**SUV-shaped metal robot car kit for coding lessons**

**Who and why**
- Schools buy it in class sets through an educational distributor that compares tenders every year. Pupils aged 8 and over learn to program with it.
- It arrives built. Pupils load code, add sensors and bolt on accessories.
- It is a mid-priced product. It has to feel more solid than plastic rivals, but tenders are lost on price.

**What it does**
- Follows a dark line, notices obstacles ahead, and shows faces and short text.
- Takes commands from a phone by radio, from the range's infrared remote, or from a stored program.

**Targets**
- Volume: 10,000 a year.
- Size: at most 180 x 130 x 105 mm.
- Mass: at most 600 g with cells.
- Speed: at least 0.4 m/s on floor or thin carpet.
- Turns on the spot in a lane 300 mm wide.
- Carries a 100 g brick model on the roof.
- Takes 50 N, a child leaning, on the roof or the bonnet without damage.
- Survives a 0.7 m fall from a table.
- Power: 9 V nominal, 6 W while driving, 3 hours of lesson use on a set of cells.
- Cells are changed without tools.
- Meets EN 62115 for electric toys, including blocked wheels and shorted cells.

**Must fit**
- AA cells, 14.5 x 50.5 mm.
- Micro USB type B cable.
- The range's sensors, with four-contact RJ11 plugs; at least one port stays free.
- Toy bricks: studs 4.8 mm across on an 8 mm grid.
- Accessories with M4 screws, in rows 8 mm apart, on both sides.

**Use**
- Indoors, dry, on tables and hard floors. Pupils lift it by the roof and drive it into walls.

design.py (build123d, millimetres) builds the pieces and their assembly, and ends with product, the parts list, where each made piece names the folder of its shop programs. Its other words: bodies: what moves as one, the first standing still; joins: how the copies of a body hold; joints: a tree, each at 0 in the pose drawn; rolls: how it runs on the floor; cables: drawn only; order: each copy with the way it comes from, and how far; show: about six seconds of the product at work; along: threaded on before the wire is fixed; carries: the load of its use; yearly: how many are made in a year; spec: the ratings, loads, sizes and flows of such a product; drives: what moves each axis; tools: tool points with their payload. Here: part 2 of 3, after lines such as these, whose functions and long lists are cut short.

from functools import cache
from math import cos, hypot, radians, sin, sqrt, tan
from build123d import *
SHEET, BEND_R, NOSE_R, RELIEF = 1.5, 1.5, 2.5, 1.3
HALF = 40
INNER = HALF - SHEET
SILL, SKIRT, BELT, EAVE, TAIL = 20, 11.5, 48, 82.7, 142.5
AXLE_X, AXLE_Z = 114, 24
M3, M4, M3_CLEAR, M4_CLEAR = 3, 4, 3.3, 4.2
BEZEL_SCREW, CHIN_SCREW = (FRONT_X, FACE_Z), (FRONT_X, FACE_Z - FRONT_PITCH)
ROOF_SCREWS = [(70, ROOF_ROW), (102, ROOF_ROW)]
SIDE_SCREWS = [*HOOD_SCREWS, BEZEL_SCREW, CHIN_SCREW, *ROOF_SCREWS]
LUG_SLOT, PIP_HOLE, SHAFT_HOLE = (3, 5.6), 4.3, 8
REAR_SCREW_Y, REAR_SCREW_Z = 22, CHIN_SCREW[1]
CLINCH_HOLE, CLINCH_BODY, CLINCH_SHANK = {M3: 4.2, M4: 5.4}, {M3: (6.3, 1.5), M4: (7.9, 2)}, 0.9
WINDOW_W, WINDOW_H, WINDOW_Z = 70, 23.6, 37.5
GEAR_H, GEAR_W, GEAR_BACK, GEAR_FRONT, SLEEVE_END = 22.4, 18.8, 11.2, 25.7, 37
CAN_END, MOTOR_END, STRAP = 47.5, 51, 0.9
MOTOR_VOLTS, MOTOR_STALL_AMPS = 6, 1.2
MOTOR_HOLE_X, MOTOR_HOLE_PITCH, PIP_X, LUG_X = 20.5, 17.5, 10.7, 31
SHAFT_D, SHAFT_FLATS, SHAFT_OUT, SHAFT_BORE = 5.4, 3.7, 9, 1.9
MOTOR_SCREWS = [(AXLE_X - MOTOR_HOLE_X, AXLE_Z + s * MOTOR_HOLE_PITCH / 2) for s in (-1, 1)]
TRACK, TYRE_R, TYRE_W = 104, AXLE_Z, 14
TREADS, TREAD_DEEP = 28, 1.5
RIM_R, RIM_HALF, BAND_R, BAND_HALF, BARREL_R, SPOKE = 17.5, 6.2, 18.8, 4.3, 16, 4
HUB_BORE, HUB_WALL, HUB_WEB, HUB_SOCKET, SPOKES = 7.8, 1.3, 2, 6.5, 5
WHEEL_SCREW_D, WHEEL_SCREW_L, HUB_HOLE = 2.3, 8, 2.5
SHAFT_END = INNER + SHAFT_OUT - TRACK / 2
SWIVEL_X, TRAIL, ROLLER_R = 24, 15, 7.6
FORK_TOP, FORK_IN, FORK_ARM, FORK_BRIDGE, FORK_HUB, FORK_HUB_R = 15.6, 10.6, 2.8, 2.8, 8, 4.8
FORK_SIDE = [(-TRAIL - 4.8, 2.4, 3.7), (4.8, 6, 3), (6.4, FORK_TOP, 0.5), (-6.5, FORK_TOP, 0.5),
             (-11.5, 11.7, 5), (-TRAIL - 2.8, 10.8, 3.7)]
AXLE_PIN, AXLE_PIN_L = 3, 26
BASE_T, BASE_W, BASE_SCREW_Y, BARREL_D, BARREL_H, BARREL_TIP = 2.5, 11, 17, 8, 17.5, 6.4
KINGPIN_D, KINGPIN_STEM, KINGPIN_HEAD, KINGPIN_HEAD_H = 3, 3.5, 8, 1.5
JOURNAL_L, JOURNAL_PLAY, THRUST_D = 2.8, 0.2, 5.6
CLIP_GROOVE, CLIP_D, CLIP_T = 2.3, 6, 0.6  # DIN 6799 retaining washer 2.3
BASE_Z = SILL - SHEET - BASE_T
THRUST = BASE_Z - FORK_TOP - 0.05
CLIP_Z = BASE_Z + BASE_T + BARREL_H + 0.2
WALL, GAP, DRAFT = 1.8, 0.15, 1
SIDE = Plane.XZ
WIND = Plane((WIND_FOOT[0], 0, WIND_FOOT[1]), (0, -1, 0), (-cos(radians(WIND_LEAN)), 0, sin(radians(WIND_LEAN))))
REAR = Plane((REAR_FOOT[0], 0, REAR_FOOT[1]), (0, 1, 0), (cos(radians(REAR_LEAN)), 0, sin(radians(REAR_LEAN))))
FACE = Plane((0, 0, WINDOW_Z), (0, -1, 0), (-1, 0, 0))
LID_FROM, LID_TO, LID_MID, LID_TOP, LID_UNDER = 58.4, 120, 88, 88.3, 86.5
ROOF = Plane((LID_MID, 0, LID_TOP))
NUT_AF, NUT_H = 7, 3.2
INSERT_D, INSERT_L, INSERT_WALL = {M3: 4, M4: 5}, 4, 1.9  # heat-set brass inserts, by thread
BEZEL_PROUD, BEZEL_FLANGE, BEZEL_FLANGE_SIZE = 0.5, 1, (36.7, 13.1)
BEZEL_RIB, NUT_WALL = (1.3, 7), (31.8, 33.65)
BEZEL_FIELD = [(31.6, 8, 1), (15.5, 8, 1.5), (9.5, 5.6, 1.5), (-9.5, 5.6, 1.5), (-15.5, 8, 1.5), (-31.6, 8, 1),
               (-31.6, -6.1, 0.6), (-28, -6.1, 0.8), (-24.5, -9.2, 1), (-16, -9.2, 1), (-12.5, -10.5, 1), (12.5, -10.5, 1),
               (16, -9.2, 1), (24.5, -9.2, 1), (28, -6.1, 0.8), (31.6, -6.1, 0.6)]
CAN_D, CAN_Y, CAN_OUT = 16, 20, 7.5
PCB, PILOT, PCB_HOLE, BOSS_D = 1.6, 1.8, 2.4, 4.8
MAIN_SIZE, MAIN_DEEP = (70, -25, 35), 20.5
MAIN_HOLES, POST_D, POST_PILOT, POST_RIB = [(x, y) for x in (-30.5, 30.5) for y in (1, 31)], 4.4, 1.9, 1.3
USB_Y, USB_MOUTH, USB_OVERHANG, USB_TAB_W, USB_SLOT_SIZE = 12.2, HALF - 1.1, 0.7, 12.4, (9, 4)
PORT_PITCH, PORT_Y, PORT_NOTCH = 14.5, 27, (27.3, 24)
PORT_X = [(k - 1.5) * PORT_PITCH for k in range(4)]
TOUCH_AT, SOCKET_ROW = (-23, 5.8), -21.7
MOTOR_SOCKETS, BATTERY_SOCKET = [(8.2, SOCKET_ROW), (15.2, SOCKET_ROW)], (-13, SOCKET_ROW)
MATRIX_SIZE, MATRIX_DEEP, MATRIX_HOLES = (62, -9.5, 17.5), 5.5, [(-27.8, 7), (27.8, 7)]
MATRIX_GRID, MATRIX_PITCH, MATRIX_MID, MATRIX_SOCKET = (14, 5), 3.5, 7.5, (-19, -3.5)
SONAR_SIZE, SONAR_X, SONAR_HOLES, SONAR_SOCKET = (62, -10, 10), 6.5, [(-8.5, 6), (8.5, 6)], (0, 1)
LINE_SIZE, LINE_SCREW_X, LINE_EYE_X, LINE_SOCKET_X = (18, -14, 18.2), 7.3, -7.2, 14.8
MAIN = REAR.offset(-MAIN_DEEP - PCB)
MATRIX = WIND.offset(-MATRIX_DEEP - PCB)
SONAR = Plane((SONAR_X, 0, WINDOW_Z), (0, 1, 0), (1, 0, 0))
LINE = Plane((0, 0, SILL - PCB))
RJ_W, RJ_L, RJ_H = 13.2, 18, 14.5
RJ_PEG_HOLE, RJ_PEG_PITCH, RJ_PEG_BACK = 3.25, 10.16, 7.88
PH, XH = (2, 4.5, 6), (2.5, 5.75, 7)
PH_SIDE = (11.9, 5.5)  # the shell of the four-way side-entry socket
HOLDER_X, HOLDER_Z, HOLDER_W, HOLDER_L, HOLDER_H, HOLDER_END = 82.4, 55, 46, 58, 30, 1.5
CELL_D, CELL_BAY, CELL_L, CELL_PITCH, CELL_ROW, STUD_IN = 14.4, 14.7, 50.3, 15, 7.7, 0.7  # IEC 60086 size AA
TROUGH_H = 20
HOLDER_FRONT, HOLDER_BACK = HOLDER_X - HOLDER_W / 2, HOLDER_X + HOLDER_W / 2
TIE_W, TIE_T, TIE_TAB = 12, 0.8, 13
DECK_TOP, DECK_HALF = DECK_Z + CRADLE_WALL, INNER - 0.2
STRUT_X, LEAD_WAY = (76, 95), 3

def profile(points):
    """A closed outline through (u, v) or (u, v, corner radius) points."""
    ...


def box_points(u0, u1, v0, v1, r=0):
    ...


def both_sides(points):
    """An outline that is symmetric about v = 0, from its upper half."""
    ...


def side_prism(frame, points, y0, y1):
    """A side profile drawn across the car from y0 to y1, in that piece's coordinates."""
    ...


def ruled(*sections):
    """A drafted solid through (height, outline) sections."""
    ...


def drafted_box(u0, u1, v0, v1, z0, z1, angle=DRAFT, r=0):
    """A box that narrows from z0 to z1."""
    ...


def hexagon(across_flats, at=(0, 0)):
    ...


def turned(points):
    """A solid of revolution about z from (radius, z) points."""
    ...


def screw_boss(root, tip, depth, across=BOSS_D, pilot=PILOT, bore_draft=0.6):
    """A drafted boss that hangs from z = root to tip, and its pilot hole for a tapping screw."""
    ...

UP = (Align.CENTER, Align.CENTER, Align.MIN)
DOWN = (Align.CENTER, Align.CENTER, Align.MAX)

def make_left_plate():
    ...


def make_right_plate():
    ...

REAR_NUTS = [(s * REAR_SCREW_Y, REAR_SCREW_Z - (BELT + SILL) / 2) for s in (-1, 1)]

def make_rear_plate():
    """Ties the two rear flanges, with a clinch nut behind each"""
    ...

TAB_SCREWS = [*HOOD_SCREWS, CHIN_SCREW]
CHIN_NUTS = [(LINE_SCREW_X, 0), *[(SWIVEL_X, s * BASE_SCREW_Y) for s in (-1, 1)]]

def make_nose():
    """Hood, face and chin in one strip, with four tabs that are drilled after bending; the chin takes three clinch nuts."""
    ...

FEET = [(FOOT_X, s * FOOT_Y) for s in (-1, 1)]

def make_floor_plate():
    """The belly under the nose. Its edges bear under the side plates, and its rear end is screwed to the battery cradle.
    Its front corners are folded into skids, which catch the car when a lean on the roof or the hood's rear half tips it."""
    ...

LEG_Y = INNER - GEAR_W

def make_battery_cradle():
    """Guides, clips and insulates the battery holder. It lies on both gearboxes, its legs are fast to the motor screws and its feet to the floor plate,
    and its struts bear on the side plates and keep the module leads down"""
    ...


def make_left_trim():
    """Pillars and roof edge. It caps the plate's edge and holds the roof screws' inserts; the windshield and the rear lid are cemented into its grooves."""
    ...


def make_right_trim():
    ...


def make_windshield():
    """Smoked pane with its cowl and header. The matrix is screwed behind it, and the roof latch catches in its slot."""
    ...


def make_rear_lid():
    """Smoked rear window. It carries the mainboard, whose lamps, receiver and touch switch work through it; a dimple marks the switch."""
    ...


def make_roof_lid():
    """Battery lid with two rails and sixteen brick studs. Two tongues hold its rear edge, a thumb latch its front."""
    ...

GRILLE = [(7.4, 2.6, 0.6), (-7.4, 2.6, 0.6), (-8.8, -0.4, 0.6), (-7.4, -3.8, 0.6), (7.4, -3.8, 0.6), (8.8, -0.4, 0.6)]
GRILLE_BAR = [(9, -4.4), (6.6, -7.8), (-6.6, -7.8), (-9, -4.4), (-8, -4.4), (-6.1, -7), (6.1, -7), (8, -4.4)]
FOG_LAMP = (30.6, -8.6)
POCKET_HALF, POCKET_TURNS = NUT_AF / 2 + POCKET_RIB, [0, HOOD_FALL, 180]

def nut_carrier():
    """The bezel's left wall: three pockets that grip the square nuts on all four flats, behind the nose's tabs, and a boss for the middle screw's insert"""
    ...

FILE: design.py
@cache
def make_bezel():
    """Smoked front mask with its grille; the headlamps shine through it. It fills the face's window from behind, and holds the nuts and inserts of the eight front screws."""
    back = -SHEET - BEZEL_FLANGE
    w, h = WINDOW_W / 2 - GAP, WINDOW_H / 2 - GAP
    carrier = nut_carrier()
    with BuildPart() as bezel:
        add(ruled((-SHEET, box_points(-w, w, -h, h, 1)), (0, box_points(-w, w, -h, h, 1)), (BEZEL_PROUD, box_points(0.5 - w, w - 0.5, 0.5 - h, h - 0.5, 0.7))))
        extrude(Pos(0, 0, back) * profile(both_sides([(-BEZEL_FLANGE_SIZE[0], BEZEL_FLANGE_SIZE[1], 0.3), (*BEZEL_FLANGE_SIZE, 0.3)])), amount=BEZEL_FLANGE, dir=(0, 0, 1))
        extrude(Pos(0, 0, back) * profile(box_points(-31.5, 31.5, -10.3, 10.3, 1)), amount=0.7, dir=(0, 0, 1), mode=Mode.SUBTRACT)
        extrude(Pos(0, 0, -0.1) * profile(BEZEL_FIELD), amount=1, dir=(0, 0, 1), mode=Mode.SUBTRACT)
        with BuildSketch(Plane.XY.offset(-0.1)):
            add(profile(GRILLE))
            with Locations((0, -0.6)):
                with GridLocations(1, 1.9, 1, 3):
                    SlotOverall(13.6, 1.1, mode=Mode.SUBTRACT)
            add(profile(GRILLE_BAR))
        extrude(amount=0.6)
        with BuildSketch(Plane.XY.offset(BEZEL_PROUD)):
            with Locations(FOG_LAMP, (-FOG_LAMP[0], FOG_LAMP[1])):
                RectangleRounded(4, 2.6, 0.8)
        extrude(amount=-0.5, mode=Mode.SUBTRACT)
        with Locations((-CAN_Y, 0), (CAN_Y, 0)):
            Cylinder(CAN_D / 2 + 0.2, 10, mode=Mode.SUBTRACT)
        # Ribs against a knock on the cans, the nut carriers, and the sensor board's bosses
        with Locations(*[(0, s * (BEZEL_FLANGE_SIZE[1] - BEZEL_RIB[0] / 2)) for s in (-1, 1)]):
            add(drafted_box(-NUT_WALL[0] - 0.5, NUT_WALL[0] + 0.5, -BEZEL_RIB[0] / 2, BEZEL_RIB[0] / 2, back, -BEZEL_RIB[1], 0.6))
        add([carrier, carrier.mirror(Plane.YZ)])
        boss, hole = screw_boss(-1, -SONAR_X, SONAR_X - 1.1)
        with Locations(*SONAR_HOLES):
            add(boss)
            add(hole, mode=Mode.SUBTRACT)
    return bezel.part


# ================================================================ wheels and caster
WINDOW_FACE = [(3.9, 0, 1.2), (9.6, -4.5, 3), (15.2, -4.9, 0.8), (16.2, 0, 12), (15.2, 4.9, 0.8), (9.6, 4.5, 3)]
WINDOW_BACK = [(6.3, 0, 1), (10.3, -2.9, 2), (14.3, -3.3, 0.6), (14.9, 0, 10), (14.3, 3.3, 0.6), (10.3, 2.9, 2)]
RIM_SECTION = [(HUB_BORE / 2, RIM_HALF), (RIM_R - 0.03, RIM_HALF, 0.5), (RIM_R, BAND_HALF), (BAND_R - 0.1, BAND_HALF), (BAND_R, 0), (BAND_R - 0.1, -BAND_HALF),
               (RIM_R, -BAND_HALF), (RIM_R - 0.03, -RIM_HALF, 0.4), (BARREL_R + 0.15, -RIM_HALF), (BARREL_R, RIM_HALF - SPOKE, 0.5),
               (HUB_BORE / 2 + HUB_WALL + 0.1, RIM_HALF - SPOKE, 0.5), (HUB_BORE / 2 + HUB_WALL - 0.1, SHAFT_END + 0.8), (4.3, SHAFT_END - 0.4),
               (4.15, SHAFT_END - HUB_SOCKET), (HUB_HOLE / 2, SHAFT_END - HUB_SOCKET), (HUB_HOLE / 2, SHAFT_END + HUB_WEB), (HUB_BORE / 2 - 0.15, SHAFT_END + HUB_WEB)]


def shaft_section(play=0.0):
    """The gearmotor's output shaft: 5.4 across with two flats 3.7 apart."""
    with BuildSketch() as section:
        Circle(SHAFT_D / 2 + play)
        Rectangle(SHAFT_D + 2, SHAFT_FLATS + 2 * play, mode=Mode.INTERSECT)
    return section.sketch.face()


def rim_windows():
    window = ruled((RIM_HALF - SPOKE, WINDOW_BACK), (RIM_HALF, WINDOW_FACE))
    return [window.rotate(Axis.Z, k * 360 / SPOKES) for k in range(SPOKES)]


@cache
def make_rim():
    """Five spokes; a band round the barrel keeps the tyre's beads apart. The centre screw lies at the bottom of the hub bore."""
    with BuildPart() as rim:
        add(turned(RIM_SECTION))
        add(rim_windows(), mode=Mode.SUBTRACT)
        mouth = SHAFT_END - HUB_SOCKET
        loft([Pos(0, 0, z) * shaft_section(play) for z, play in ((mouth, 0.4), (mouth + 0.5, 0.07), (SHAFT_END, 0.01))], ruled=True, mode=Mode.SUBTRACT)
    return rim.part


TYRE_IN, BEAD_R = TYRE_R - 3, RIM_R - 0.45  # the beads are stretched onto the rim
TYRE_HALF_SECTION = [(BEAD_R, BAND_HALF + 0.05, 0.3), (BEAD_R, TYRE_W / 2 - 0.5, 0.6), (20, TYRE_W / 2 + 0.1, 5), (TYRE_R - 1.9, TYRE_W / 2 - 0.7, 1),
                     (TYRE_R - 0.7, TYRE_W / 2 - 2, 1), (TYRE_R, 1.8, 12)]
# One groove of the tread: (round the tyre, across it)
TREAD_GROOVE = [(-2.6, -8), (-2.6, -4.8), (-0.5, -2.8), (-1.9, -1.2), (0.2, 1.2), (-1.2, 2.8), (0.8, 4.8), (0.8, 8),
                (2.6, 8), (2.6, 4.8), (0.5, 2.8), (1.9, 1.2), (-0.2, -1.2), (1.2, -2.8), (-0.8, -4.8), (-0.8, -8)]
TREAD_LINK = [(0, 2.4), (5, 1.4), (5, 2.4), (0, 3.4)]


@cache
def make_tyre():
    """A hollow shell with a block tread."""
    with BuildSketch() as groove:
        add(profile(TREAD_GROOVE))
        add(profile(TREAD_LINK))
        add(profile([(-u, -v) for u, v in TREAD_LINK]))
    cutter = Solid.extrude(Plane.YZ.offset(TYRE_R - TREAD_DEEP) * groove.sketch.face(), (2, 0, 0))
    with BuildPart() as tyre:
        add(turned(both_sides([(TYRE_IN, BAND_HALF + 0.05, 1.5), *TYRE_HALF_SECTION])))
        with PolarLocations(0, TREADS):
            add(cutter, mode=Mode.SUBTRACT)
    return tyre.part


FORK_LOW = FORK_TOP - FORK_BRIDGE


def fork_room(low, high):
    """The room between the fork's arms from low to high; it widens both ways from the bridge's underside."""
    half = [(FORK_IN + abs(z - FORK_LOW) * tan(radians(0.6)), z) for z in sorted({low, FORK_LOW, high})]
    return Plane.YZ * profile([*half, *[(-y, z) for y, z in reversed(half)]])


@cache
def make_caster_fork():
    """Origin on the swivel axis, at the floor. Each arm has a sunk field with a bevelled edge."""
    arm_out = FORK_IN + FORK_ARM
    with BuildSketch() as field:
        add(profile(FORK_SIDE))
        offset(amount=-0.8)
    with BuildPart() as fork:
        add(side_prism(Plane.XY, FORK_SIDE, -arm_out, arm_out))
        extrude(fork_room(0, FORK_LOW), amount=30, both=True, mode=Mode.SUBTRACT)
        extrude(Pos(-5.5, 0, 0) * fork_room(FORK_LOW, FORK_TOP + 1), amount=30, dir=(-1, 0, 0), mode=Mode.SUBTRACT)
        add(turned([(0, FORK_LOW), (FORK_HUB_R + 0.1, FORK_LOW), (FORK_HUB_R, FORK_HUB), (0, FORK_HUB)]))
        stem = KINGPIN_STEM / 2 - 0.015
        add(turned([(0, FORK_HUB), (stem + 0.3, FORK_HUB), (stem, FORK_HUB + 0.4), (stem, FORK_TOP), (0, FORK_TOP)]), mode=Mode.SUBTRACT)
        for s in (-1, 1):
            extrude(SIDE.offset(s * arm_out) * field.sketch.face(), amount=0.5, dir=(0, s, 0), taper=50, mode=Mode.SUBTRACT)
        with Locations((-TRAIL, 0, ROLLER_R)):
            Cylinder(AXLE_PIN / 2 - 0.02, 2 * arm_out, rotation=(90, 0, 0), mode=Mode.SUBTRACT)
    return fork.part


ROLLER_HALF = FORK_IN - 0.2


@cache
def make_caster_wheel():
    """A narrow disc with a raised rim, on a long hub with four conical ribs a side."""
    bore, web, rim = AXLE_PIN / 2 + 0.12, 0.75, ROLLER_R - 1.2
    half = [(bore + 0.1, ROLLER_HALF), (2.7, ROLLER_HALF), (2.9, web), (rim - 0.1, web), (rim, 1.3), (ROLLER_R - 0.05, 1.3, 0.5)]
    with BuildPart() as wheel:
        add(turned([(bore, 0), *half, (ROLLER_R, 0), *[(p[0], -p[1], *p[2:]) for p in reversed(half)]]))
        with PolarLocations(0, 4, 45):
            for s in (-1, 1):
                add(ruled((s * web, box_points(2, rim + 0.3, -0.9, 0.9)), (s * (ROLLER_HALF - 0.6), box_points(2, 2.9, -0.6, 0.6))))
    return wheel.part


@cache
def make_caster_base():
    """Its barrel pilots in the floor plate and the chin, and has a bearing for the kingpin at each end"""
    r, top = BARREL_D / 2, BASE_T + BARREL_H
    lower, upper = (KINGPIN_STEM + JOURNAL_PLAY) / 2, (KINGPIN_D + JOURNAL_PLAY) / 2
    bore = [(0, -THRUST), (lower + 0.15, -THRUST), (lower, 0), (lower, JOURNAL_L), (upper, top - JOURNAL_L), (upper, top), (0, top)]
    with BuildPart() as base:
        with BuildSketch():
            SlotCenterToCenter(2 * BASE_SCREW_Y, BASE_W, rotation=90)
        extrude(amount=BASE_T)
        add(turned([(0, -THRUST), (THRUST_D / 2, -THRUST), (THRUST_D / 2, 0), (r, 0), (r, BASE_T), (r - 0.05, BASE_T + 2 * SHEET), (BARREL_TIP / 2, top, 0.3), (0, top)]))
        add(turned(bore), mode=Mode.SUBTRACT)
        with Locations((0, -BASE_SCREW_Y), (0, BASE_SCREW_Y)):
            add(turned([(0, 0), (3.4, 0), (3.4, 0.15), (M3_CLEAR / 2, 1.9), (M3_CLEAR / 2, BASE_T), (0, BASE_T)]), mode=Mode.SUBTRACT)
    return base.part


KINGPIN_STEM_L, KINGPIN_GROOVE = BASE_Z + JOURNAL_L - FORK_HUB, (CLIP_Z - FORK_HUB, CLIP_Z - FORK_HUB + CLIP_T + 0.05)
KINGPIN_L = KINGPIN_GROOVE[1] + 1.5
KINGPIN = [(0, -KINGPIN_HEAD_H), (KINGPIN_HEAD / 2 - 0.3, -KINGPIN_HEAD_H), (KINGPIN_HEAD / 2, 0.3 - KINGPIN_HEAD_H), (KINGPIN_HEAD / 2, 0), (KINGPIN_STEM / 2, 0),
           (KINGPIN_STEM / 2, KINGPIN_STEM_L), (KINGPIN_D / 2, KINGPIN_STEM_L + 0.5), (KINGPIN_D / 2, KINGPIN_L - 0.4), (KINGPIN_D / 2 - 0.3, KINGPIN_L), (0, KINGPIN_L)]


def make_kingpin():
    """Its stem is knurled where it is pressed into the fork; it turns in the caster base, and a retaining washer keeps it there"""
    with BuildPart() as pin:
        revolve(Plane.XZ * profile(KINGPIN), Axis.Z)
        revolve(Plane.XZ * profile(box_points(CLIP_GROOVE / 2, KINGPIN_D, *KINGPIN_GROOVE)), Axis.Z, mode=Mode.SUBTRACT)
    return pin.part


# ================================================================ circuit boards
def board_outline(size, r=2):
    return box_points(-size[0] / 2, size[0] / 2, size[1], size[2], r)


USB_TAB = [(MAIN_SIZE[0] / 2, USB_Y - USB_TAB_W / 2, 1), (USB_MOUTH - USB_OVERHANG, USB_Y - USB_TAB_W / 2, 0.5),
           (USB_MOUTH - USB_OVERHANG, USB_Y + USB_TAB_W / 2, 0.5), (MAIN_SIZE[0] / 2, USB_Y + USB_TAB_W / 2, 1)]
LATCH_WAY = [(PORT_NOTCH[0], MAIN_SIZE[2], 2), (*PORT_NOTCH, 1), (-PORT_NOTCH[0], PORT_NOTCH[1], 1), (-PORT_NOTCH[0], MAIN_SIZE[2], 2)]
MAIN_CORNERS = board_outline(MAIN_SIZE)
MAIN_OUTLINE = [*MAIN_CORNERS[:2], *USB_TAB, MAIN_CORNERS[2], *LATCH_WAY, MAIN_CORNERS[3]]
RJ_PEGS = [(s * RJ_PEG_PITCH / 2, -RJ_PEG_BACK) for s in (-1, 1)]
LINE_OUTLINE = both_sides([(LINE_SIZE[1], LINE_SIZE[0] / 2, 5), (LINE_SIZE[2], LINE_SIZE[0] / 2, 1)])


def bare_board(outline, holes, d):
    with BuildPart() as board:
        with BuildSketch():
            add(profile(outline))
            with Locations(*holes):
                Circle(d / 2, mode=Mode.SUBTRACT)
        extrude(amount=PCB)
    return board.part


def make_mainboard():
    with BuildPart() as board:
        add(bare_board(MAIN_OUTLINE, MAIN_HOLES, PCB_HOLE))
        with Locations(*[(x + u, PORT_Y + v) for x in PORT_X for u, v in RJ_PEGS]):
            Cylinder(RJ_PEG_HOLE / 2, PCB, align=UP, mode=Mode.SUBTRACT)
    return board.part


def make_matrix_board():
    return bare_board(board_outline(MATRIX_SIZE), MATRIX_HOLES, PCB_HOLE)


def make_sonar_board():
    return bare_board(board_outline(SONAR_SIZE), SONAR_HOLES, PCB_HOLE)


def make_line_board():
    return bare_board(LINE_OUTLINE, [(LINE_SCREW_X, 0)], M3_CLEAR)


# ================================================================ bought parts
def motor_section(grow=0.0):
    """The flatted can of a 130 motor, across the gearmotor."""
    with BuildSketch() as section:
        Circle(10 + grow)
        Rectangle(30, 15 + 2 * grow, mode=Mode.INTERSECT)
    return Pos(0, -GEAR_W / 2) * section.sketch.face()


def make_gearbox():
    """The output shaft on z; the face that lies against the plate on z = 0."""
    h = GEAR_H / 2
    with BuildPart() as box:
        extrude(profile(both_sides([(-GEAR_FRONT, h), (GEAR_BACK, h, 5)])), amount=GEAR_W, dir=(0, 0, -1))
        extrude(Plane.YZ.offset(-SLEEVE_END) * motor_section(0.9), amount=SLEEVE_END - GEAR_FRONT, dir=(1, 0, 0))
        with Locations((GEAR_BACK + 2.4, 0, -GEAR_W / 2)):
            Box(5, 5, 2.6)
            Cylinder(1.4, 2.6, mode=Mode.SUBTRACT)
        with Locations((-LUG_X, 0, 0.1), (-LUG_X, 0, -GEAR_W - 0.1)):
            Box(LUG_SLOT[0] - 0.4, LUG_SLOT[1] - 0.5, 2)
        with Locations((-PIP_X, 0, 0)):
            Cylinder(PIP_HOLE / 2 - 0.15, 1.6, align=UP)
        Cylinder(3.5, 0.8, align=UP)
        Cylinder(SHAFT_D / 2 + 0.05, 3 * GEAR_W, mode=Mode.SUBTRACT)
        with Locations(*[(x - AXLE_X, z - AXLE_Z) for x, z in MOTOR_SCREWS]):
            Cylinder(1.6, GEAR_W, align=DOWN, mode=Mode.SUBTRACT)
        extrude(Plane.YZ.offset(-SLEEVE_END) * motor_section(), amount=SLEEVE_END - GEAR_FRONT, dir=(1, 0, 0), mode=Mode.SUBTRACT)
    return box.part


TERMINAL_X, TERMINAL_PITCH = CAN_END + 1, 12


def make_motor_can():
    with BuildPart() as can:
        extrude(Plane.YZ.offset(-MOTOR_END) * motor_section(), amount=MOTOR_END - GEAR_FRONT, dir=(1, 0, 0))
        chamfer(can.faces().sort_by(Axis.X)[0].edges(), 1.5)
        with Locations(*[(-TERMINAL_X, s * TERMINAL_PITCH / 2, -GEAR_W / 2 - 7.4) for s in (-1, 1)]):
            Box(1.6, 0.4, 2, align=DOWN)
    return can.part


def make_motor_strap():
    """The clear loop that keeps the motor in its sleeve."""
    top, low = -GEAR_W / 2 + 7.5, -GEAR_W / 2 - 7.5
    loop = [(-SLEEVE_END, top + STRAP), (-MOTOR_END - STRAP, top + STRAP, 2.4), (-MOTOR_END - STRAP, low - STRAP, 2.4), (-SLEEVE_END, low - STRAP),
            (-SLEEVE_END, low), (-MOTOR_END, low, 1.5), (-MOTOR_END, top, 1.5), (-SLEEVE_END, top)]
    with BuildPart() as strap:
        extrude(Plane.XZ * profile(loop), amount=4.5, both=True)
    return strap.part


def make_output_shaft():
    with BuildPart() as shaft:
        with Locations((0, 0, SHAFT_OUT)):
            Cylinder(SHAFT_D / 2, GEAR_W + 2 * SHAFT_OUT, align=DOWN)
        with Locations(*[(0, s * (SHAFT_FLATS / 2 + 1), z) for s in (-1, 1) for z in (1, -GEAR_W - SHAFT_OUT - 1)]):
            Box(SHAFT_D, 2, SHAFT_OUT, align=UP, mode=Mode.SUBTRACT)
        with Locations((0, 0, SHAFT_OUT)):
            Cylinder(SHAFT_BORE / 2, 7, align=DOWN, mode=Mode.SUBTRACT)
    return shaft.part


def shank(d, length):
    return [(d / 2, 0), (d / 2, 0.12 * d - length), (0.38 * d, -length), (0, -length)]


def socket_screw(head, d, length, key, hex_af=0):
    """A screw from its head's (radius, z) outline, with a hexagon socket."""
    top = head[0][1]
    with BuildPart() as screw:
        add(turned(head + shank(d, length)))
        if hex_af:
            extrude(profile(hexagon(hex_af)), amount=length + top, both=True, mode=Mode.INTERSECT)
        extrude(Pos(0, 0, top) * profile(hexagon(key)), amount=0.7 * top, dir=(0, 0, -1), mode=Mode.SUBTRACT)
        add(turned([(0, top), (0.62 * key, top), (0, top - 0.62 * key)]), mode=Mode.SUBTRACT)
    return screw.part


def make_body_screw(length):
    return socket_screw([(0, 2.7), (3.3, 2.7), (3.9, 2.2), (3.9, 0)], M4, length, 2.5, NUT_AF)


def make_cap_screw(d, length, head_d, head_h, key):
    return socket_screw([(0, head_h), (head_d / 2 - 0.1 * d, head_h), (head_d / 2, head_h - 0.1 * d), (head_d / 2, 0)], d, length, key)


def make_caster_screw():
    with BuildPart() as screw:
        add(turned([(0, 0), (3.3, 0), (3.3, -0.06), (M3 / 2, -1.86), *shank(M3, 8)[1:]]))
        extrude(profile(hexagon(2)), amount=1.3, dir=(0, 0, -1), mode=Mode.SUBTRACT)
    return screw.part


def make_tapping_screw(d, length, head_d, head_h):
    r = d / 2
    with BuildPart() as screw:
        add(turned([(0, head_h), (head_d / 3, head_h), (head_d / 2, 0.58 * head_h), (head_d / 2, 0), (r, 0), (r, 0.8 * d - length), (0.1 * d, -length), (0, -length)]))
        with Locations((0, 0, head_h)):
            Box(d, 0.5, 1, align=DOWN, mode=Mode.SUBTRACT)
            Box(0.5, d, 1, align=DOWN, mode=Mode.SUBTRACT)
    return screw.part


def make_insert(d):
    """Its knurl is drawn plain"""
    with BuildPart() as insert:
        add(turned(box_points(d / 2, INSERT_D[d] / 2, -INSERT_L, 0)))
    return insert.part


def make_kingpin_clip():
    mouth = 0.42 * CLIP_GROOVE
    with BuildPart() as clip:
        with BuildSketch():
            Circle(CLIP_D / 2)
            Circle(CLIP_GROOVE / 2, mode=Mode.SUBTRACT)
            add(profile(both_sides([(0, mouth), (CLIP_D / 2, mouth)])), mode=Mode.SUBTRACT)
        extrude(amount=CLIP_T)
    return clip.part


def make_nut(d, across_flats, height, collar=0.0):
    r, c = across_flats / 2, 0.135 * height
    top = [(r - 0.15, height), (r - 0.55, height + collar), (d / 2, height + collar)] if collar else [(d / 2, height)]
    with BuildPart() as nut:
        add(turned([(d / 2, 0), (r - 0.02, 0), (1.17 * r, c), (1.17 * r, height - c), (r - 0.02, height), *top]))
        extrude(profile(hexagon(across_flats)), amount=height + collar, dir=(0, 0, 1), mode=Mode.INTERSECT)
    return nut.part


def make_square_nut():
    r = NUT_AF / 2
    with BuildPart() as nut:
        Box(NUT_AF, NUT_AF, NUT_H, align=UP)
        chamfer(nut.faces().sort_by(Axis.Z)[0].edges(), 0.3)
        add(turned([(M4 / 2, 0), (1.5 * r, 0), (1.5 * r, NUT_H - 1), (r - 0.1, NUT_H), (M4 / 2, NUT_H)]), mode=Mode.INTERSECT)
    return nut.part


def make_clinch_nut(d):
    hole, (body, height) = CLINCH_HOLE[d], CLINCH_BODY[d]
    with BuildPart() as nut:
        add(turned([(d / 2, -CLINCH_SHANK), (hole / 2, -CLINCH_SHANK), (hole / 2, 0), (body / 2, 0), (body / 2, height), (d / 2, height)]))
    return nut.part


def make_axle_pin():
    """The knurl that bites into one arm of the fork is drawn plain"""
    r = AXLE_PIN / 2
    with BuildPart() as pin:
        add(turned([(0, 0), (r - 0.3, 0), (r, 0.3), (r, AXLE_PIN_L - 0.3), (r - 0.3, AXLE_PIN_L), (0, AXLE_PIN_L)]))
    return pin.part


CAN_L = CAN_OUT + SONAR_X


def make_sonar_can():
    r = CAN_D / 2
    with BuildPart() as can:
        add(turned([(0, 0), (r, 0, 0.3), (r, CAN_L, 0.6), (r - 1.6, CAN_L, 0.2), (r - 1.6, CAN_L - 0.8), (0, CAN_L - 0.8)]))
    return can.part


def make_sonar_mesh():
    with BuildPart() as mesh:
        Cylinder(CAN_D / 2 - 1.6, 0.4, align=UP)
        with Locations(*[(i, j, 0.4) for i in range(-6, 7) for j in range(-6, 7) if hypot(i, j) < CAN_D / 2 - 2.2]):
            Box(0.6, 0.6, 0.2, align=DOWN, mode=Mode.SUBTRACT)
    return mesh.part


def make_line_eye():
    length, width, height = 6.4, 4.9, 6.5
    with BuildPart() as eye:
        Box(length, width, height, align=UP)
        with Locations((-1.5, 0, height), (1.5, 0, height)):
            Cylinder(1.2, 0.6, align=DOWN, mode=Mode.SUBTRACT)
        with Locations(*[(x, s * width / 2, 0.4) for x in (-1.5, 1.5) for s in (-1, 1)]):
            Box(2.4, 0.4, 3.6, align=UP, mode=Mode.SUBTRACT)
    return eye.part


RJ_PLUG = (9.65, 6.6, 5.4)  # 6P4C modular plug: width, height, and its underside over the board
RJ_LIP = 2  # the latch's shoulders catch behind the socket's lips


def make_rj11_socket():
    """Mouth on y = 0, toward +y; the latch lies toward the board."""
    w, h, low = RJ_PLUG
    with BuildPart() as socket:
        Box(RJ_W, RJ_L, RJ_H, align=(Align.CENTER, Align.MAX, Align.MIN))
        with BuildSketch(Plane.XZ):
            add(profile(box_points(-w / 2 - 0.05, w / 2 + 0.05, low - 0.05, low + h + 0.05)))
            add(profile(box_points(-2, 2, low - 2.6, low)))
        extrude(amount=10, mode=Mode.SUBTRACT)
        extrude(Plane.XZ.offset(RJ_LIP) * profile(box_points(-3.2, 3.2, low - 1.6, low)), amount=10 - RJ_LIP, dir=(0, -1, 0), mode=Mode.SUBTRACT)
        with Locations(*RJ_PEGS):
            Cylinder(RJ_PEG_HOLE / 2 - 0.025, PCB + 1.5, align=DOWN)
    return socket.part


def make_rj11_plug():
    w, h, low = RJ_PLUG
    latch = [(-9, low), (-7, low), (-6, low - 0.8), (5, low - 2.2), (5, low - 2.8), (-6.5, low - 1.4)]
    with BuildPart() as plug:
        extrude(Plane.XZ.offset(10) * profile(box_points(-w / 2, w / 2, low, low + h)), amount=14, dir=(0, 1, 0))
        extrude(Plane.YZ * profile(latch), amount=1.6, both=True)
        extrude(Plane.YZ * profile([(-9, low), (-RJ_LIP - 0.1, low), (-RJ_LIP - 0.1, low - 0.7)]), amount=3, both=True)
    return plug.part


def jst_width(ways, series=PH):
    return (ways + 1) * series[0] - 0.1


def make_jst_socket(ways, series=PH, shell=None):
    """Open toward +z, with its key slot."""
    width, (_, depth, height) = jst_width(ways, series), series
    with BuildPart() as socket:
        Box(*(shell or (width, depth)), height, align=UP)
        with Locations((0, 0, height)):
            Box(width - 1, depth - 1, 4.5, align=DOWN, mode=Mode.SUBTRACT)
        with Locations((0, depth / 2 - 0.25, height)):
            Box(1.6, 1, 4, align=DOWN, mode=Mode.SUBTRACT)
    return socket.part


def make_jst_plug(ways, series=PH):
    """It grips between the socket's end walls."""
    width, (_, depth, height) = jst_width(ways, series), series
    with BuildPart() as plug:
        with Locations((0, 0, height)):
            Box(width - 0.94, depth - 1.04, 4.5, align=DOWN)
            Box(width, depth, 2, align=UP)
        with Locations((0, depth / 2 - 0.3, height)):
            Box(1.4, 0.6, 3.5, align=DOWN)
    return plug.part


def make_usb_socket():
    """Micro USB type B; mouth on y = 0, toward +y, with a flared lip."""
    shell = [(-3.75, 2.6, 0.4), (-3.75, 1, 0.3), (-2.8, 0), (2.8, 0), (3.75, 1, 0.3), (3.75, 2.6, 0.4)]
    mouth = [(-3.45, 2.3), (-3.45, 1.1), (-2.7, 0.45), (2.7, 0.45), (3.45, 1.1), (3.45, 2.3)]
    with BuildPart() as socket:
        extrude(Plane.XZ * profile(shell), amount=5, dir=(0, -1, 0))
        extrude(Plane.XZ * profile(shell), amount=0.5, dir=(0, 1, 0), taper=-30)
        extrude(Plane.XZ * profile(mouth), amount=0.5, dir=(0, 1, 0), taper=-30, mode=Mode.SUBTRACT)
        extrude(Plane.XZ * profile(mouth), amount=3.5, dir=(0, -1, 0), mode=Mode.SUBTRACT)
        extrude(Plane.XZ.offset(0.6) * profile(box_points(-2.5, 2.5, 1.4, 2)), amount=3, dir=(0, -1, 0))
    return socket.part


def make_touch_electrode():
    """A plate that a coil spring presses against the rear lid; the spring is drawn as a tube"""
    height = MAIN_DEEP - WALL
    with BuildPart() as electrode:
        add(turned([(2.1, 0), (2.5, 0), (2.5, height - 0.4), (5, height - 0.4), (5, height), (0, height), (0, height - 0.4), (2.1, height - 0.4)]))
    return electrode.part


CELL_PLACES = [(k * CELL_PITCH, s * CELL_ROW, s * (-1) ** k) for s in (-1, 1) for k in (-1, 0, 1)]
HOLDER_IN = HOLDER_L / 2 - HOLDER_END


def make_battery_holder():
    """The cells lie along z, in troughs whose lips they snap past."""
    with BuildPart() as holder:
        with BuildSketch(Plane.XY.offset(-HOLDER_L / 2), Plane.XY.offset(HOLDER_IN)):
            RectangleRounded(HOLDER_W, HOLDER_H, 6)
        extrude(amount=HOLDER_END)
        with BuildSketch():
            Rectangle(HOLDER_W, TROUGH_H)
            with Locations(*[p[:2] for p in CELL_PLACES]):
                Circle(CELL_BAY / 2, mode=Mode.SUBTRACT)
        extrude(amount=HOLDER_IN, both=True)
        with Locations(*[p[:2] for p in CELL_PLACES]):
            Cylinder(1.2, HOLDER_L, mode=Mode.SUBTRACT)
    return holder.part


def make_contact(reach, tip_r):
    """Riveted through the holder's end wall, whose inner face is z = 0. The minus contacts are conical springs, drawn solid"""
    with BuildPart() as contact:
        add(turned([(0, reach), (tip_r, reach), (3.2, 0), (1.2, 0), (1.2, -HOLDER_END), (2.6, -HOLDER_END), (2.6, -HOLDER_END - 0.3, 0.2),
                    (1.4, -HOLDER_END - 0.3), (0.9, -HOLDER_END + 0.4), (0, -HOLDER_END + 0.4)]))
    return contact.part


FUSE_T = 1


def make_pack_fuse():
    """A resettable strap fuse; its nickel tabs lie on z = 0, on two of the holder's rivets"""
    with BuildPart() as fuse:
        Box(4, 2 * CELL_ROW + 5, 0.2, align=UP)
        Box(5, 10, FUSE_T, align=UP)
    return fuse.part


def make_pull_strap():
    """A hook-and-loop tie round the holder's waist keeps the cells in; its end is folded back on itself, and stands up as a grip"""
    top = CELL_ROW + CELL_D / 2
    waist = both_sides([(-HOLDER_W / 2, TROUGH_H / 2), (-CELL_PITCH - 2.9, top, CELL_D / 2), (CELL_PITCH + 2.9, top, CELL_D / 2), (HOLDER_W / 2, TROUGH_H / 2)])
    with BuildPart() as strap:
        with BuildSketch():
            add(profile(waist))
            offset(amount=TIE_T)
            add(profile(box_points(-TIE_T, TIE_T, top, top + TIE_TAB, 0.7)))
            add(profile(waist), mode=Mode.SUBTRACT)
        extrude(amount=TIE_W / 2, both=True)
    return strap.part


def make_cell():
    r = CELL_D / 2
    with BuildPart() as cell:
        add(turned([(0, 0), (r - 0.4, 0), (r, 0.5), (r, 48.6), (r - 0.4, 49.1), (2.55, 49.1), (2.55, CELL_L), (0, CELL_L)]))
    return cell.part


# ================================================================ places
LEFT, RIGHT = -1, 1
FLIP = Rot(0, 180, 0)
WHEEL_TURN = {LEFT: -17, RIGHT: 0}


def outward(side, x, y, z):
    """A place on one side of the car, y from the middle, with the piece's z pointing outward."""
    return Pos(x, side * y, z) * Rot(-90 * side, 0, 0)


def at_board(board, x, y, under=False, turn=0):
    return board.location * Pos(x, y, 0 if under else PCB) * (FLIP if under else Location()) * Rot(0, 0, turn)


MOTOR_AT = [outward(s, AXLE_X, INNER, AXLE_Z) for s in (LEFT, RIGHT)]
SHAFT_AT = [at * Rot(0, 0, WHEEL_TURN[s]) for at, s in zip(MOTOR_AT, (LEFT, RIGHT))]
WHEEL_AT = [at * Pos(0, 0, TRACK / 2 - INNER) for at in SHAFT_AT]
HOLDER_AT = Pos(HOLDER_X, 0, HOLDER_Z) * Rot(90, 0, 0)
CELL_AT = [HOLDER_AT * Pos(x, y, 0) * (Location() if way > 0 else FLIP) for x, y, way in CELL_PLACES]
PORT_AT = [at_board(MAIN, x, PORT_Y) for x in PORT_X]
PAIR_AT = [at_board(MAIN, *p, under=True) for p in MOTOR_SOCKETS]
BATTERY_AT = at_board(MAIN, *BATTERY_SOCKET, under=True)
# The module leads end in JST plugs, as a modular socket has no room there
MODULE_AT = [at_board(LINE, LINE_SOCKET_X, 0, turn=90), at_board(SONAR, *SONAR_SOCKET),
             at_board(MATRIX, *MATRIX_SOCKET, under=True) * Pos(0, 0, PH_SIDE[1] / 2) * Rot(90, 0, 0)]
CAN_AT = [at_board(SONAR, s * CAN_Y, 0, under=True) for s in (LEFT, RIGHT)]
REAR_PLATE_AT = Plane((TAIL - SHEET, 0, (BELT + SILL) / 2), (0, -1, 0), (-1, 0, 0)).location
HEAD_TURNS = [10, 35, 50, 20, 25, 40]

RIVET_Y = HOLDER_L / 2 + 0.3

if __name__ == "__main__":
    gearbox, motor_can, strap, shaft = make_gearbox(), make_motor_can(), make_motor_strap(), make_output_shaft()
    body_screw, tail_screw = make_body_screw(8), make_body_screw(6)
    motor_screw, caster_screw = make_cap_screw(M3, 25, 5.5, 2, 2), make_caster_screw()
    wheel_screw = make_cap_screw(WHEEL_SCREW_D, WHEEL_SCREW_L, 4.2, 2, 1.5)
    board_screw, cradle_screw = make_tapping_screw(2.2, 6.5, 4.2, 1.8), make_tapping_screw(2.9, 9.5, 5.5, 2.4)
    locknut, square_nut, body_insert, motor_insert = make_nut(M3, 5.5, 2.4, 1.6), make_square_nut(), make_insert(M4), make_insert(M3)
    chin_nut, tail_nut = make_clinch_nut(M3), make_clinch_nut(M4)
    can, mesh, cell = make_sonar_can(), make_sonar_mesh(), make_cell()
    rj_socket, rj_plug = make_rj11_socket(), make_rj11_plug()
    socket_2, plug_2, socket_4, plug_4 = make_jst_socket(2), make_jst_plug(2), make_jst_socket(4), make_jst_plug(4)
    spring, stud = make_contact(2 * HOLDER_IN - CELL_L - STUD_IN, 2), make_contact(STUD_IN, 2.6)
    assembly = Compound(children=[
        Pos(0, -INNER, 0) * SIDE.location * make_left_plate(),  # Left plate-1
        Pos(0, INNER, 0) * SIDE.location * make_right_plate(),  # Right plate-1
        Location() * make_nose(),  # Nose-1
        Location() * make_floor_plate(),  # Floor plate-1
        REAR_PLATE_AT * make_rear_plate(),  # Rear plate-1
        Pos(0, -INNER, 0) * SIDE.location * make_left_trim(),  # Left trim-1
        Pos(0, INNER, 0) * SIDE.location * make_right_trim(),  # Right trim-1
        WIND.location * make_windshield(),  # Windshield-1
        REAR.location * make_rear_lid(),  # Rear lid-1
        ROOF.location * make_roof_lid(),  # Roof lid-1
        FACE.location * make_bezel(),  # Bezel-1
        *[at * make_rim() for at in WHEEL_AT],  # Rim
        *[at * make_tyre() for at in WHEEL_AT],  # Tyre
        *[at * Pos(0, 0, SHAFT_END + HUB_WEB) * wheel_screw for at in WHEEL_AT],  # Wheel screw
        *[at * gearbox for at in MOTOR_AT],  # Gearbox
        *[at * motor_can for at in MOTOR_AT],  # Motor
        *[at * strap for at in MOTOR_AT],  # Motor strap
        *[at * shaft for at in SHAFT_AT],  # Output shaft
        *[outward(s, x, HALF, z) * motor_screw for s in (LEFT, RIGHT) for x, z in MOTOR_SCREWS],  # Motor screw
        *[outward(s, x, LEG_Y, z) * FLIP * locknut for s in (LEFT, RIGHT) for x, z in MOTOR_SCREWS[:1]],  # Motor nut
        Location() * make_battery_cradle(),  # Battery cradle-1
        *[outward(s, x, LEG_Y, z) * motor_insert for s in (LEFT, RIGHT) for x, z in MOTOR_SCREWS[1:]],  # Motor insert
        *[Pos(x, y, SILL - SHEET) * FLIP * cradle_screw for x, y in FEET],  # Cradle screw
        Pos(SWIVEL_X, 0, BASE_Z) * make_caster_base(),  # Caster base-1
        Pos(SWIVEL_X, 0, FORK_HUB) * make_kingpin(),  # Kingpin-1
        Pos(SWIVEL_X, 0, CLIP_Z) * make_kingpin_clip(),  # Kingpin clip-1
        Pos(SWIVEL_X, 0, 0) * make_caster_fork(),  # Caster fork-1
        outward(LEFT, SWIVEL_X - TRAIL, 0, ROLLER_R) * make_caster_wheel(),  # Caster wheel-1
        outward(LEFT, SWIVEL_X - TRAIL, -AXLE_PIN_L / 2, ROLLER_R) * make_axle_pin(),  # Axle pin-1
        *[Pos(SWIVEL_X, s * BASE_SCREW_Y, BASE_Z + 0.09) * FLIP * caster_screw for s in (LEFT, RIGHT)],  # Caster screw
        *[outward(s, x, HALF, z) * Rot(0, 0, a) * body_screw for s in (LEFT, RIGHT) for (x, z), a in zip(SIDE_SCREWS, HEAD_TURNS)],  # Body screw
        at_board(LINE, LINE_SCREW_X, 0, under=True) * make_cap_screw(M3, 5, 6, 0.8, 1.5),  # Sensor screw-1
        *[Pos(TAIL, s * REAR_SCREW_Y, REAR_SCREW_Z) * Rot(0, 90, 0) * tail_screw for s in (LEFT, RIGHT)],  # Tail screw
        *[Pos(x, y, SILL + SHEET) * chin_nut for x, y in CHIN_NUTS],  # Chin nut
        *[REAR_PLATE_AT * Pos(u, v, SHEET) * tail_nut for u, v in REAR_NUTS],  # Tail nut
        *[outward(s, x, INNER - SHEET, z) * Rot(0, 0, -s * a) * FLIP * square_nut for s in (LEFT, RIGHT) for (x, z), a in zip(TAB_SCREWS, POCKET_TURNS)],  # Square nut
        *[outward(s, x, INNER, z) * body_insert for s in (LEFT, RIGHT) for x, z in (BEZEL_SCREW, *ROOF_SCREWS)],  # Body insert
        MAIN.location * make_mainboard(),  # Mainboard-1
        MATRIX.location * make_matrix_board(),  # Matrix board-1
        SONAR.location * make_sonar_board(),  # Sonar board-1
        LINE.location * make_line_board(),  # Line board-1
        *[at_board(MAIN, *p, under=True) * board_screw for p in MAIN_HOLES],  # Board screw
        *[at_board(SONAR, *p) * board_screw for p in SONAR_HOLES],  # Board screw
        *[at_board(MATRIX, *p, under=True) * board_screw for p in MATRIX_HOLES],  # Board screw
        *[at * can for at in CAN_AT],  # Sonar can
        *[at * Pos(0, 0, CAN_L - 0.8) * mesh for at in CAN_AT],  # Sonar mesh
        at_board(LINE, LINE_EYE_X, 0, under=True) * make_line_eye(),  # Line eye-1
        *[at * rj_socket for at in PORT_AT],  # Port socket
        *[at * rj_plug for at in PORT_AT[:3]],  # Port plug
        *[at * socket_2 for at in PAIR_AT],  # Motor socket
        *[at * plug_2 for at in PAIR_AT],  # Motor plug
        BATTERY_AT * make_jst_socket(2, XH),  # Battery socket-1
        BATTERY_AT * make_jst_plug(2, XH),  # Battery plug-1
        *[at * socket_4 for at in MODULE_AT[:2]],  # Module socket
        MODULE_AT[2] * make_jst_socket(4, PH, PH_SIDE),  # Matrix socket-1
        *[at * plug_4 for at in MODULE_AT],  # Module plug
        at_board(MAIN, USB_MOUTH, USB_Y, turn=-90) * make_usb_socket(),  # USB socket-1
        at_board(MAIN, *TOUCH_AT) * make_touch_electrode(),  # Touch electrode-1
        HOLDER_AT * make_battery_holder(),  # Battery holder-1
        *[at * Pos(0, 0, -HOLDER_IN) * spring for at in CELL_AT],  # Minus contact
        *[at * FLIP * Pos(0, 0, -HOLDER_IN) * stud for at in CELL_AT],  # Plus contact
        *[at * Pos(0, 0, HOLDER_IN - STUD_IN - CELL_L) * cell for at in CELL_AT],  # Cell
        outward(RIGHT, HOLDER_X - CELL_PITCH, RIVET_Y, HOLDER_Z) * make_pack_fuse(),  # Pack fuse-1
        HOLDER_AT * make_pull_strap(),  # Pull strap-1
    ])

ORANGE, BLACK, SMOKED, STEEL = "#e8732a anodised aluminium", "#26272b plastic", "#2b2b30 plastic", "stainless steel"
GEARMOTOR = f"TT gear motor 48:1, {MOTOR_VOLTS} V, {MOTOR_STALL_AMPS} A at stall"
HOLDER = "battery holder 6 x AA with leads"
TRANSDUCER = "ultrasonic transducer 40 kHz 16 mm"


def made(folder, material, finish, **more):
    return {"folder": folder, "material": material, "finish": finish, **more}


def bought(name, material, finish, grams, **more):
    return {"bought": name, "material": material, "finish": finish, "grams": grams, **more}


def thread(male, d, pitch, start, end):
    return {"threads": [{"male": male, "d": d, "pitch": pitch, "from": [0, 0, start], "to": [0, 0, end]}]}


def named(piece, *numbers):
    return [f"{piece}-{n}" for n in numbers]


def put(copies, come_from=None, travel=None, **more):
    step = {"put": [copies] if isinstance(copies, str) else copies, **more}
    return {**step, "from": come_from, "travel": travel} if come_from else step


def end(at, point, heading):
    """Where a lead leaves a plug or a terminal, and the way it heads."""
    plane = Plane(at)
    return plane.from_local_coords(point), plane.from_local_coords(heading) - plane.origin


def lead(d, finish, first, middle, last):
    points = [first[0], *map(Vector, middle), last[0]]
    ways = [first[1], *[(b - p).normalized() + (p - a).normalized() for a, p, b in zip(points, points[1:], points[2:])], -last[1]]
    return {"d": d, "finish": finish, "through": [["chassis", tuple(p), tuple(w.normalized())] for p, w in zip(points, ways)]}


def port_end(k):
    return end(PORT_AT[k], (0, 4, RJ_PLUG[2] + RJ_PLUG[1] / 2), (0, 1, 0))


def plug_end(at, pole=0, series=PH):
    return end(at, (pole * series[0] / 2, 0, series[2] + 2), (0, 0, 1))


def contact(k, side):
    """The rivet head of cell k's contact on that side of the car."""
    x, z, _ = CELL_PLACES[k]
    return Vector(HOLDER_X + x, side * (RIVET_Y + 0.15), HOLDER_Z + z)


def motor_leads(k, side):
    """Each pair passes under the gearmotors' inner shafts and between the cradle's legs."""
    leads = []
    for s, finish in ((-1, "red plastic"), (1, "black plastic")):
        first = plug_end(PAIR_AT[k], s * side)
        last = end(MOTOR_AT[k], (-TERMINAL_X, s * side * TERMINAL_PITCH / 2, -GEAR_W / 2 - 9.4), (0.5, 0, -1))
        y = first[0].Y
        leads.append(lead(1.2, finish, first, [(AXLE_X, y - 2, 17), (100, y - 8, 20), (88, y - 10, AXLE_Z - s * 2), (76, side * 10, last[0].Z)], last))
    return leads


def module_lead(port, over, side, y, onward, module):
    """Over the mainboard's post, down beside its edge, and forward on the cradle's ledge at y."""
    z = DECK_TOP + LEAD_WAY / 2
    ledge = [(101, side * y, z + 1), *[(x, side * y, z) for x in (STRUT_X[1], 86, STRUT_X[0], HOLDER_FRONT)]]
    return lead(MODULE_LEAD, LEAD_BLACK, port_end(port), [*over, *ledge, *onward], plug_end(MODULE_AT[module]))


def holder_link(a, b, side):
    p, q = contact(a, side), contact(b, side)
    return lead(0.6, "black plastic", (p, q - p), [], (q, p - q))


MODULE_LEAD, LEAD_BLACK = 2.4, "black plastic"
X_, Y_, Z_ = (1, 0, 0), (0, 1, 0), (0, 0, 1)
NX, NY, NZ = (-1, 0, 0), (0, -1, 0), (0, 0, -1)
UP_REAR, OUT_REAR, IN_REAR, IN_WIND = tuple(REAR.y_dir), tuple(REAR.z_dir), tuple(-REAR.z_dir), tuple(-WIND.z_dir)
SIDES = [(1, "left", NY, Y_), (2, "right", Y_, NY)]
CELLS = range(1, 7)


def gearmotor(n):
    return [f"{piece}-{n}" for piece in ("Gearbox", "Motor", "Motor strap", "Output shaft")]


product = {
    "name": "SUV-shaped metal coding robot",
    "yearly": 10000,
    "pieces": {
        "Left plate": made("left_plate", "aluminium 5052-H32", ORANGE),
        "Right plate": made("right_plate", "aluminium 5052-H32", ORANGE),
        "Nose": made("nose", "aluminium 5052-H32", ORANGE),
        "Floor plate": made("floor_plate", "aluminium 5052-H32", ORANGE),
        "Rear plate": made("rear_plate", "aluminium 5052-H32", ORANGE),
        "Left trim": made("left_trim", "ABS", BLACK),
        "Right trim": made("right_trim", "ABS", BLACK),
        # Both panes and the bezel are smoked, not opaque: the lamps and the remote's infrared pass through them
        "Windshield": made("windshield", "PC", SMOKED),
        "Rear lid": made("rear_lid", "PC", SMOKED),
        "Roof lid": made("roof_lid", "ABS", BLACK),
        "Bezel": made("bezel", "PC", SMOKED),
        "Battery cradle": made("battery_cradle", "ABS", BLACK),
        # Grey resin, sprayed silver from the front
        "Rim": made("rim", "ABS", "#d4d6da paint", inside="#77787b plastic"),
        "Tyre": made("tyre", "rubber NR", "black rubber"),
        "Caster base": made("caster_base", "acetal (POM)", BLACK),
        "Caster fork": made("caster_fork", "PA6-GF30", BLACK),
        "Caster wheel": made("caster_wheel", "acetal (POM)", BLACK),
        "Kingpin": made("kingpin", "cold-heading steel C10C", "zinc steel"),
        "Mainboard": made("mainboard", "FR4", "black plastic"),
        "Matrix board": made("matrix_board", "FR4", "black plastic"),
        "Sonar board": made("sonar_board", "FR4", "black plastic"),
        "Line board": made("line_board", "FR4", "black plastic"),
        "Gearbox": bought(GEARMOTOR, "ABS", "#e6cf1a plastic", 11),
        "Motor": bought(GEARMOTOR, "steel", "zinc steel", 17),
        "Motor strap": bought(GEARMOTOR, "PVC", "clear", 0.5),
        "Output shaft": bought(GEARMOTOR, "acetal (POM)", "white plastic", 1.5),
        "Body screw": bought("hexagon head screw with socket and locking patch M4x8", STEEL, STEEL, 1.5, **thread(True, M4, 0.7, 0, -8)),
        "Tail screw": bought("hexagon head screw with socket and locking patch M4x6", STEEL, STEEL, 1.3, **thread(True, M4, 0.7, 0, -6)),
        "Sensor screw": bought("ultra-low head socket screw with locking patch M3x5", STEEL, STEEL, 0.4, **thread(True, M3, 0.5, 0, -5)),
        "Square nut": bought("square nut DIN 557 M4", "steel", "zinc steel", 0.8, **thread(False, M4, 0.7, 0, NUT_H)),
        "Chin nut": {"bought": "CLINCH M3"},
        "Tail nut": {"bought": "CLINCH M4"},
        "Body insert": {"bought": "INSERT M4x4"},
        "Motor insert": {"bought": "INSERT M3x4"},
        "Motor screw": bought("low-head socket screw with locking patch DIN 7984 M3x25", STEEL, STEEL, 1.5, **thread(True, M3, 0.5, 0, -25)),
        "Motor nut": {"bought": "ISO10511 M3"},
        "Wheel screw": bought("socket-head tapping screw for plastics 2.3x8", STEEL, STEEL, 0.3, **thread(True, WHEEL_SCREW_D, -0.8, 0, -WHEEL_SCREW_L)),
        # It has a locking patch too, which its standard name leaves out
        "Caster screw": {"bought": "ISO10642 M3x8"},
        "Axle pin": bought("hinge pin 3 x 26, knurled at one end", "steel", "blackened steel", 1.4),
        "Kingpin clip": {"bought": "DIN6799 2.3"},
        "Board screw": {"bought": "TAPPING 2.2x6.5"},
        "Cradle screw": {"bought": "TAPPING 2.9x9.5"},
        "Sonar can": bought(TRANSDUCER, "aluminium", "aluminium", 2),
        "Sonar mesh": bought(TRANSDUCER, "steel", "black paint", 0.1),
        "Line eye": bought("reflective infrared sensor ITR9909", "PC", "black plastic", 0.3),
        "Port socket": bought("RJ11 6P4C board socket with pegs, tab down, Amphenol 54601", "PBT-GF30", "black plastic", 2.5),
        "Port plug": bought("RJ11 6P4C plug", "PC", "clear", 1),
        "Motor socket": bought("JST PH 2-way board socket 2 A", "PA6", "white plastic", 0.2),
        "Motor plug": bought("JST PH 2-way plug 2 A", "PA6", "white plastic", 0.2),
        "Battery socket": bought("JST XH 2-way board socket 3 A", "PA6", "white plastic", 0.3),
        "Battery plug": bought("JST XH 2-way plug 3 A", "PA6", "white plastic", 0.3),
        "Module socket": bought("JST PH 4-way board socket 2 A", "PA6", "white plastic", 0.3),
        "Matrix socket": bought("JST PH 4-way side-entry board socket 2 A", "PA6", "white plastic", 0.3),
        "Module plug": bought("JST PH 4-way plug 2 A", "PA6", "white plastic", 0.3),
        "USB socket": bought("micro USB B board socket", "steel", STEEL, 0.3),
        "Touch electrode": bought("capacitive touch electrode, plate 10 on a coil 5 x 19", "steel", "nickel", 0.3),
        "Battery holder": bought(HOLDER, "PP", "black plastic", 14),
        "Minus contact": bought(HOLDER, "steel", "nickel", 0.4),
        "Plus contact": bought(HOLDER, "steel", "nickel", 0.2),
        "Cell": {"bought": "CELL AA", "grams": 23},
        "Pack fuse": bought("resettable strap fuse 15 V, 2 A hold, 4 A trip", "nickel", "nickel", 0.3),
        "Pull strap": bought("hook-and-loop tie 12 x 200", "fabric", "black fabric", 1),
    },
    "bodies": {
        "chassis": ["Left plate-1"],
        "left wheel": ["Output shaft-1", "Rim-1", "Tyre-1", "Wheel screw-1"],
        "right wheel": ["Output shaft-2", "Rim-2", "Tyre-2", "Wheel screw-2"],
        "caster fork": ["Caster fork-1", "Axle pin-1", "Kingpin-1", "Kingpin clip-1"],
        "caster wheel": ["Caster wheel-1"],
    },
    "joins": [
        # The tyres are stretched on, with a bead on each side of the rim's band
        ["Tyre-1", "Rim-1", "press"], ["Tyre-2", "Rim-2", "press"],
        ["Kingpin-1", "Caster fork-1", "press"], ["Kingpin clip-1", "Kingpin-1", "snap"], ["Axle pin-1", "Caster fork-1", "press"],
        *[[c, "Nose-1", "press"] for c in named("Chin nut", 1, 2, 3)], *[[c, "Rear plate-1", "press"] for c in named("Tail nut", 1, 2)],
        *[[c, "Bezel-1", "press"] for c in named("Square nut", *range(1, 7)) + named("Body insert", 1, 4)],
        *[[c, "Left trim-1", "press"] for c in named("Body insert", 2, 3)], *[[c, "Right trim-1", "press"] for c in named("Body insert", 5, 6)],
        *[[c, "Battery cradle-1", "press"] for c in named("Motor insert", 1, 2)],
        *[[pane, trim, "glue"] for pane in ("Windshield-1", "Rear lid-1") for trim in ("Left trim-1", "Right trim-1")],
        ["Battery holder-1", "Battery cradle-1", "snap"], ["Pull strap-1", "Battery holder-1", "tie"],
        ["Pack fuse-1", "Minus contact-1", "solder"], ["Pack fuse-1", "Plus contact-4", "solder"],
        ["Roof lid-1", "Windshield-1", "snap"], *[[f"Port plug-{n}", f"Port socket-{n}", "snap"] for n in (1, 2, 3)],
        *[[c, "Battery holder-1", "snap"] for c in named("Cell", *CELLS)],
        *[[c, "Mainboard-1", "solder"] for c in named("Port socket", 1, 2, 3, 4) + named("Motor socket", 1, 2) + ["Battery socket-1", "USB socket-1", "Touch electrode-1"]],
        *[[c, "Sonar board-1", "solder"] for c in ("Sonar can-1", "Sonar can-2", "Module socket-2")],
        *[[c, "Line board-1", "solder"] for c in ("Line eye-1", "Module socket-1")],
        ["Matrix socket-1", "Matrix board-1", "solder"],
        # The JST plugs are held by friction ribs, and are pulled by hand
        *[[f"{kind} plug-{n}", f"{kind} socket-{n}", "press"] for kind, count in (("Motor", 2), ("Battery", 1)) for n in range(1, count + 1)],
        ["Module plug-1", "Module socket-1", "press"], ["Module plug-2", "Module socket-2", "press"], ["Module plug-3", "Matrix socket-1", "press"],
    ],
    "joints": [
        {"name": "left drive", "type": "hinge", "on": "chassis", "moves": "left wheel", "at": [AXLE_X, -INNER, AXLE_Z], "axis": NY},
        {"name": "right drive", "type": "hinge", "on": "chassis", "moves": "right wheel", "at": [AXLE_X, INNER, AXLE_Z], "axis": NY},
        {"name": "swivel", "type": "hinge", "on": "chassis", "moves": "caster fork", "at": [SWIVEL_X, 0, FORK_TOP], "axis": Z_},
        {"name": "caster roll", "type": "hinge", "on": "caster fork", "moves": "caster wheel", "at": [SWIVEL_X - TRAIL, 0, ROLLER_R], "axis": NY},
    ],
    # 48:1 at 6 V: 200 rpm unloaded, 0.5 m/s on the 48 mm tyres
    "drives": [{"joint": f"{side} drive", "by": [f"Gearbox-{n}", f"Output shaft-{n}"], "rated": 0.03, "peak": 0.08, "speed": 1200} for n, side, _, _ in SIDES],
    "tools": [{"on": "Roof lid-1", "at": [LID_MID, 0, LID_TOP], "payload_kg": 0.1}],
    "rolls": {"along": NX, "wheels": [["left drive", "Tyre-1"], ["right drive", "Tyre-2"], ["caster roll", "Caster wheel-1"]]},
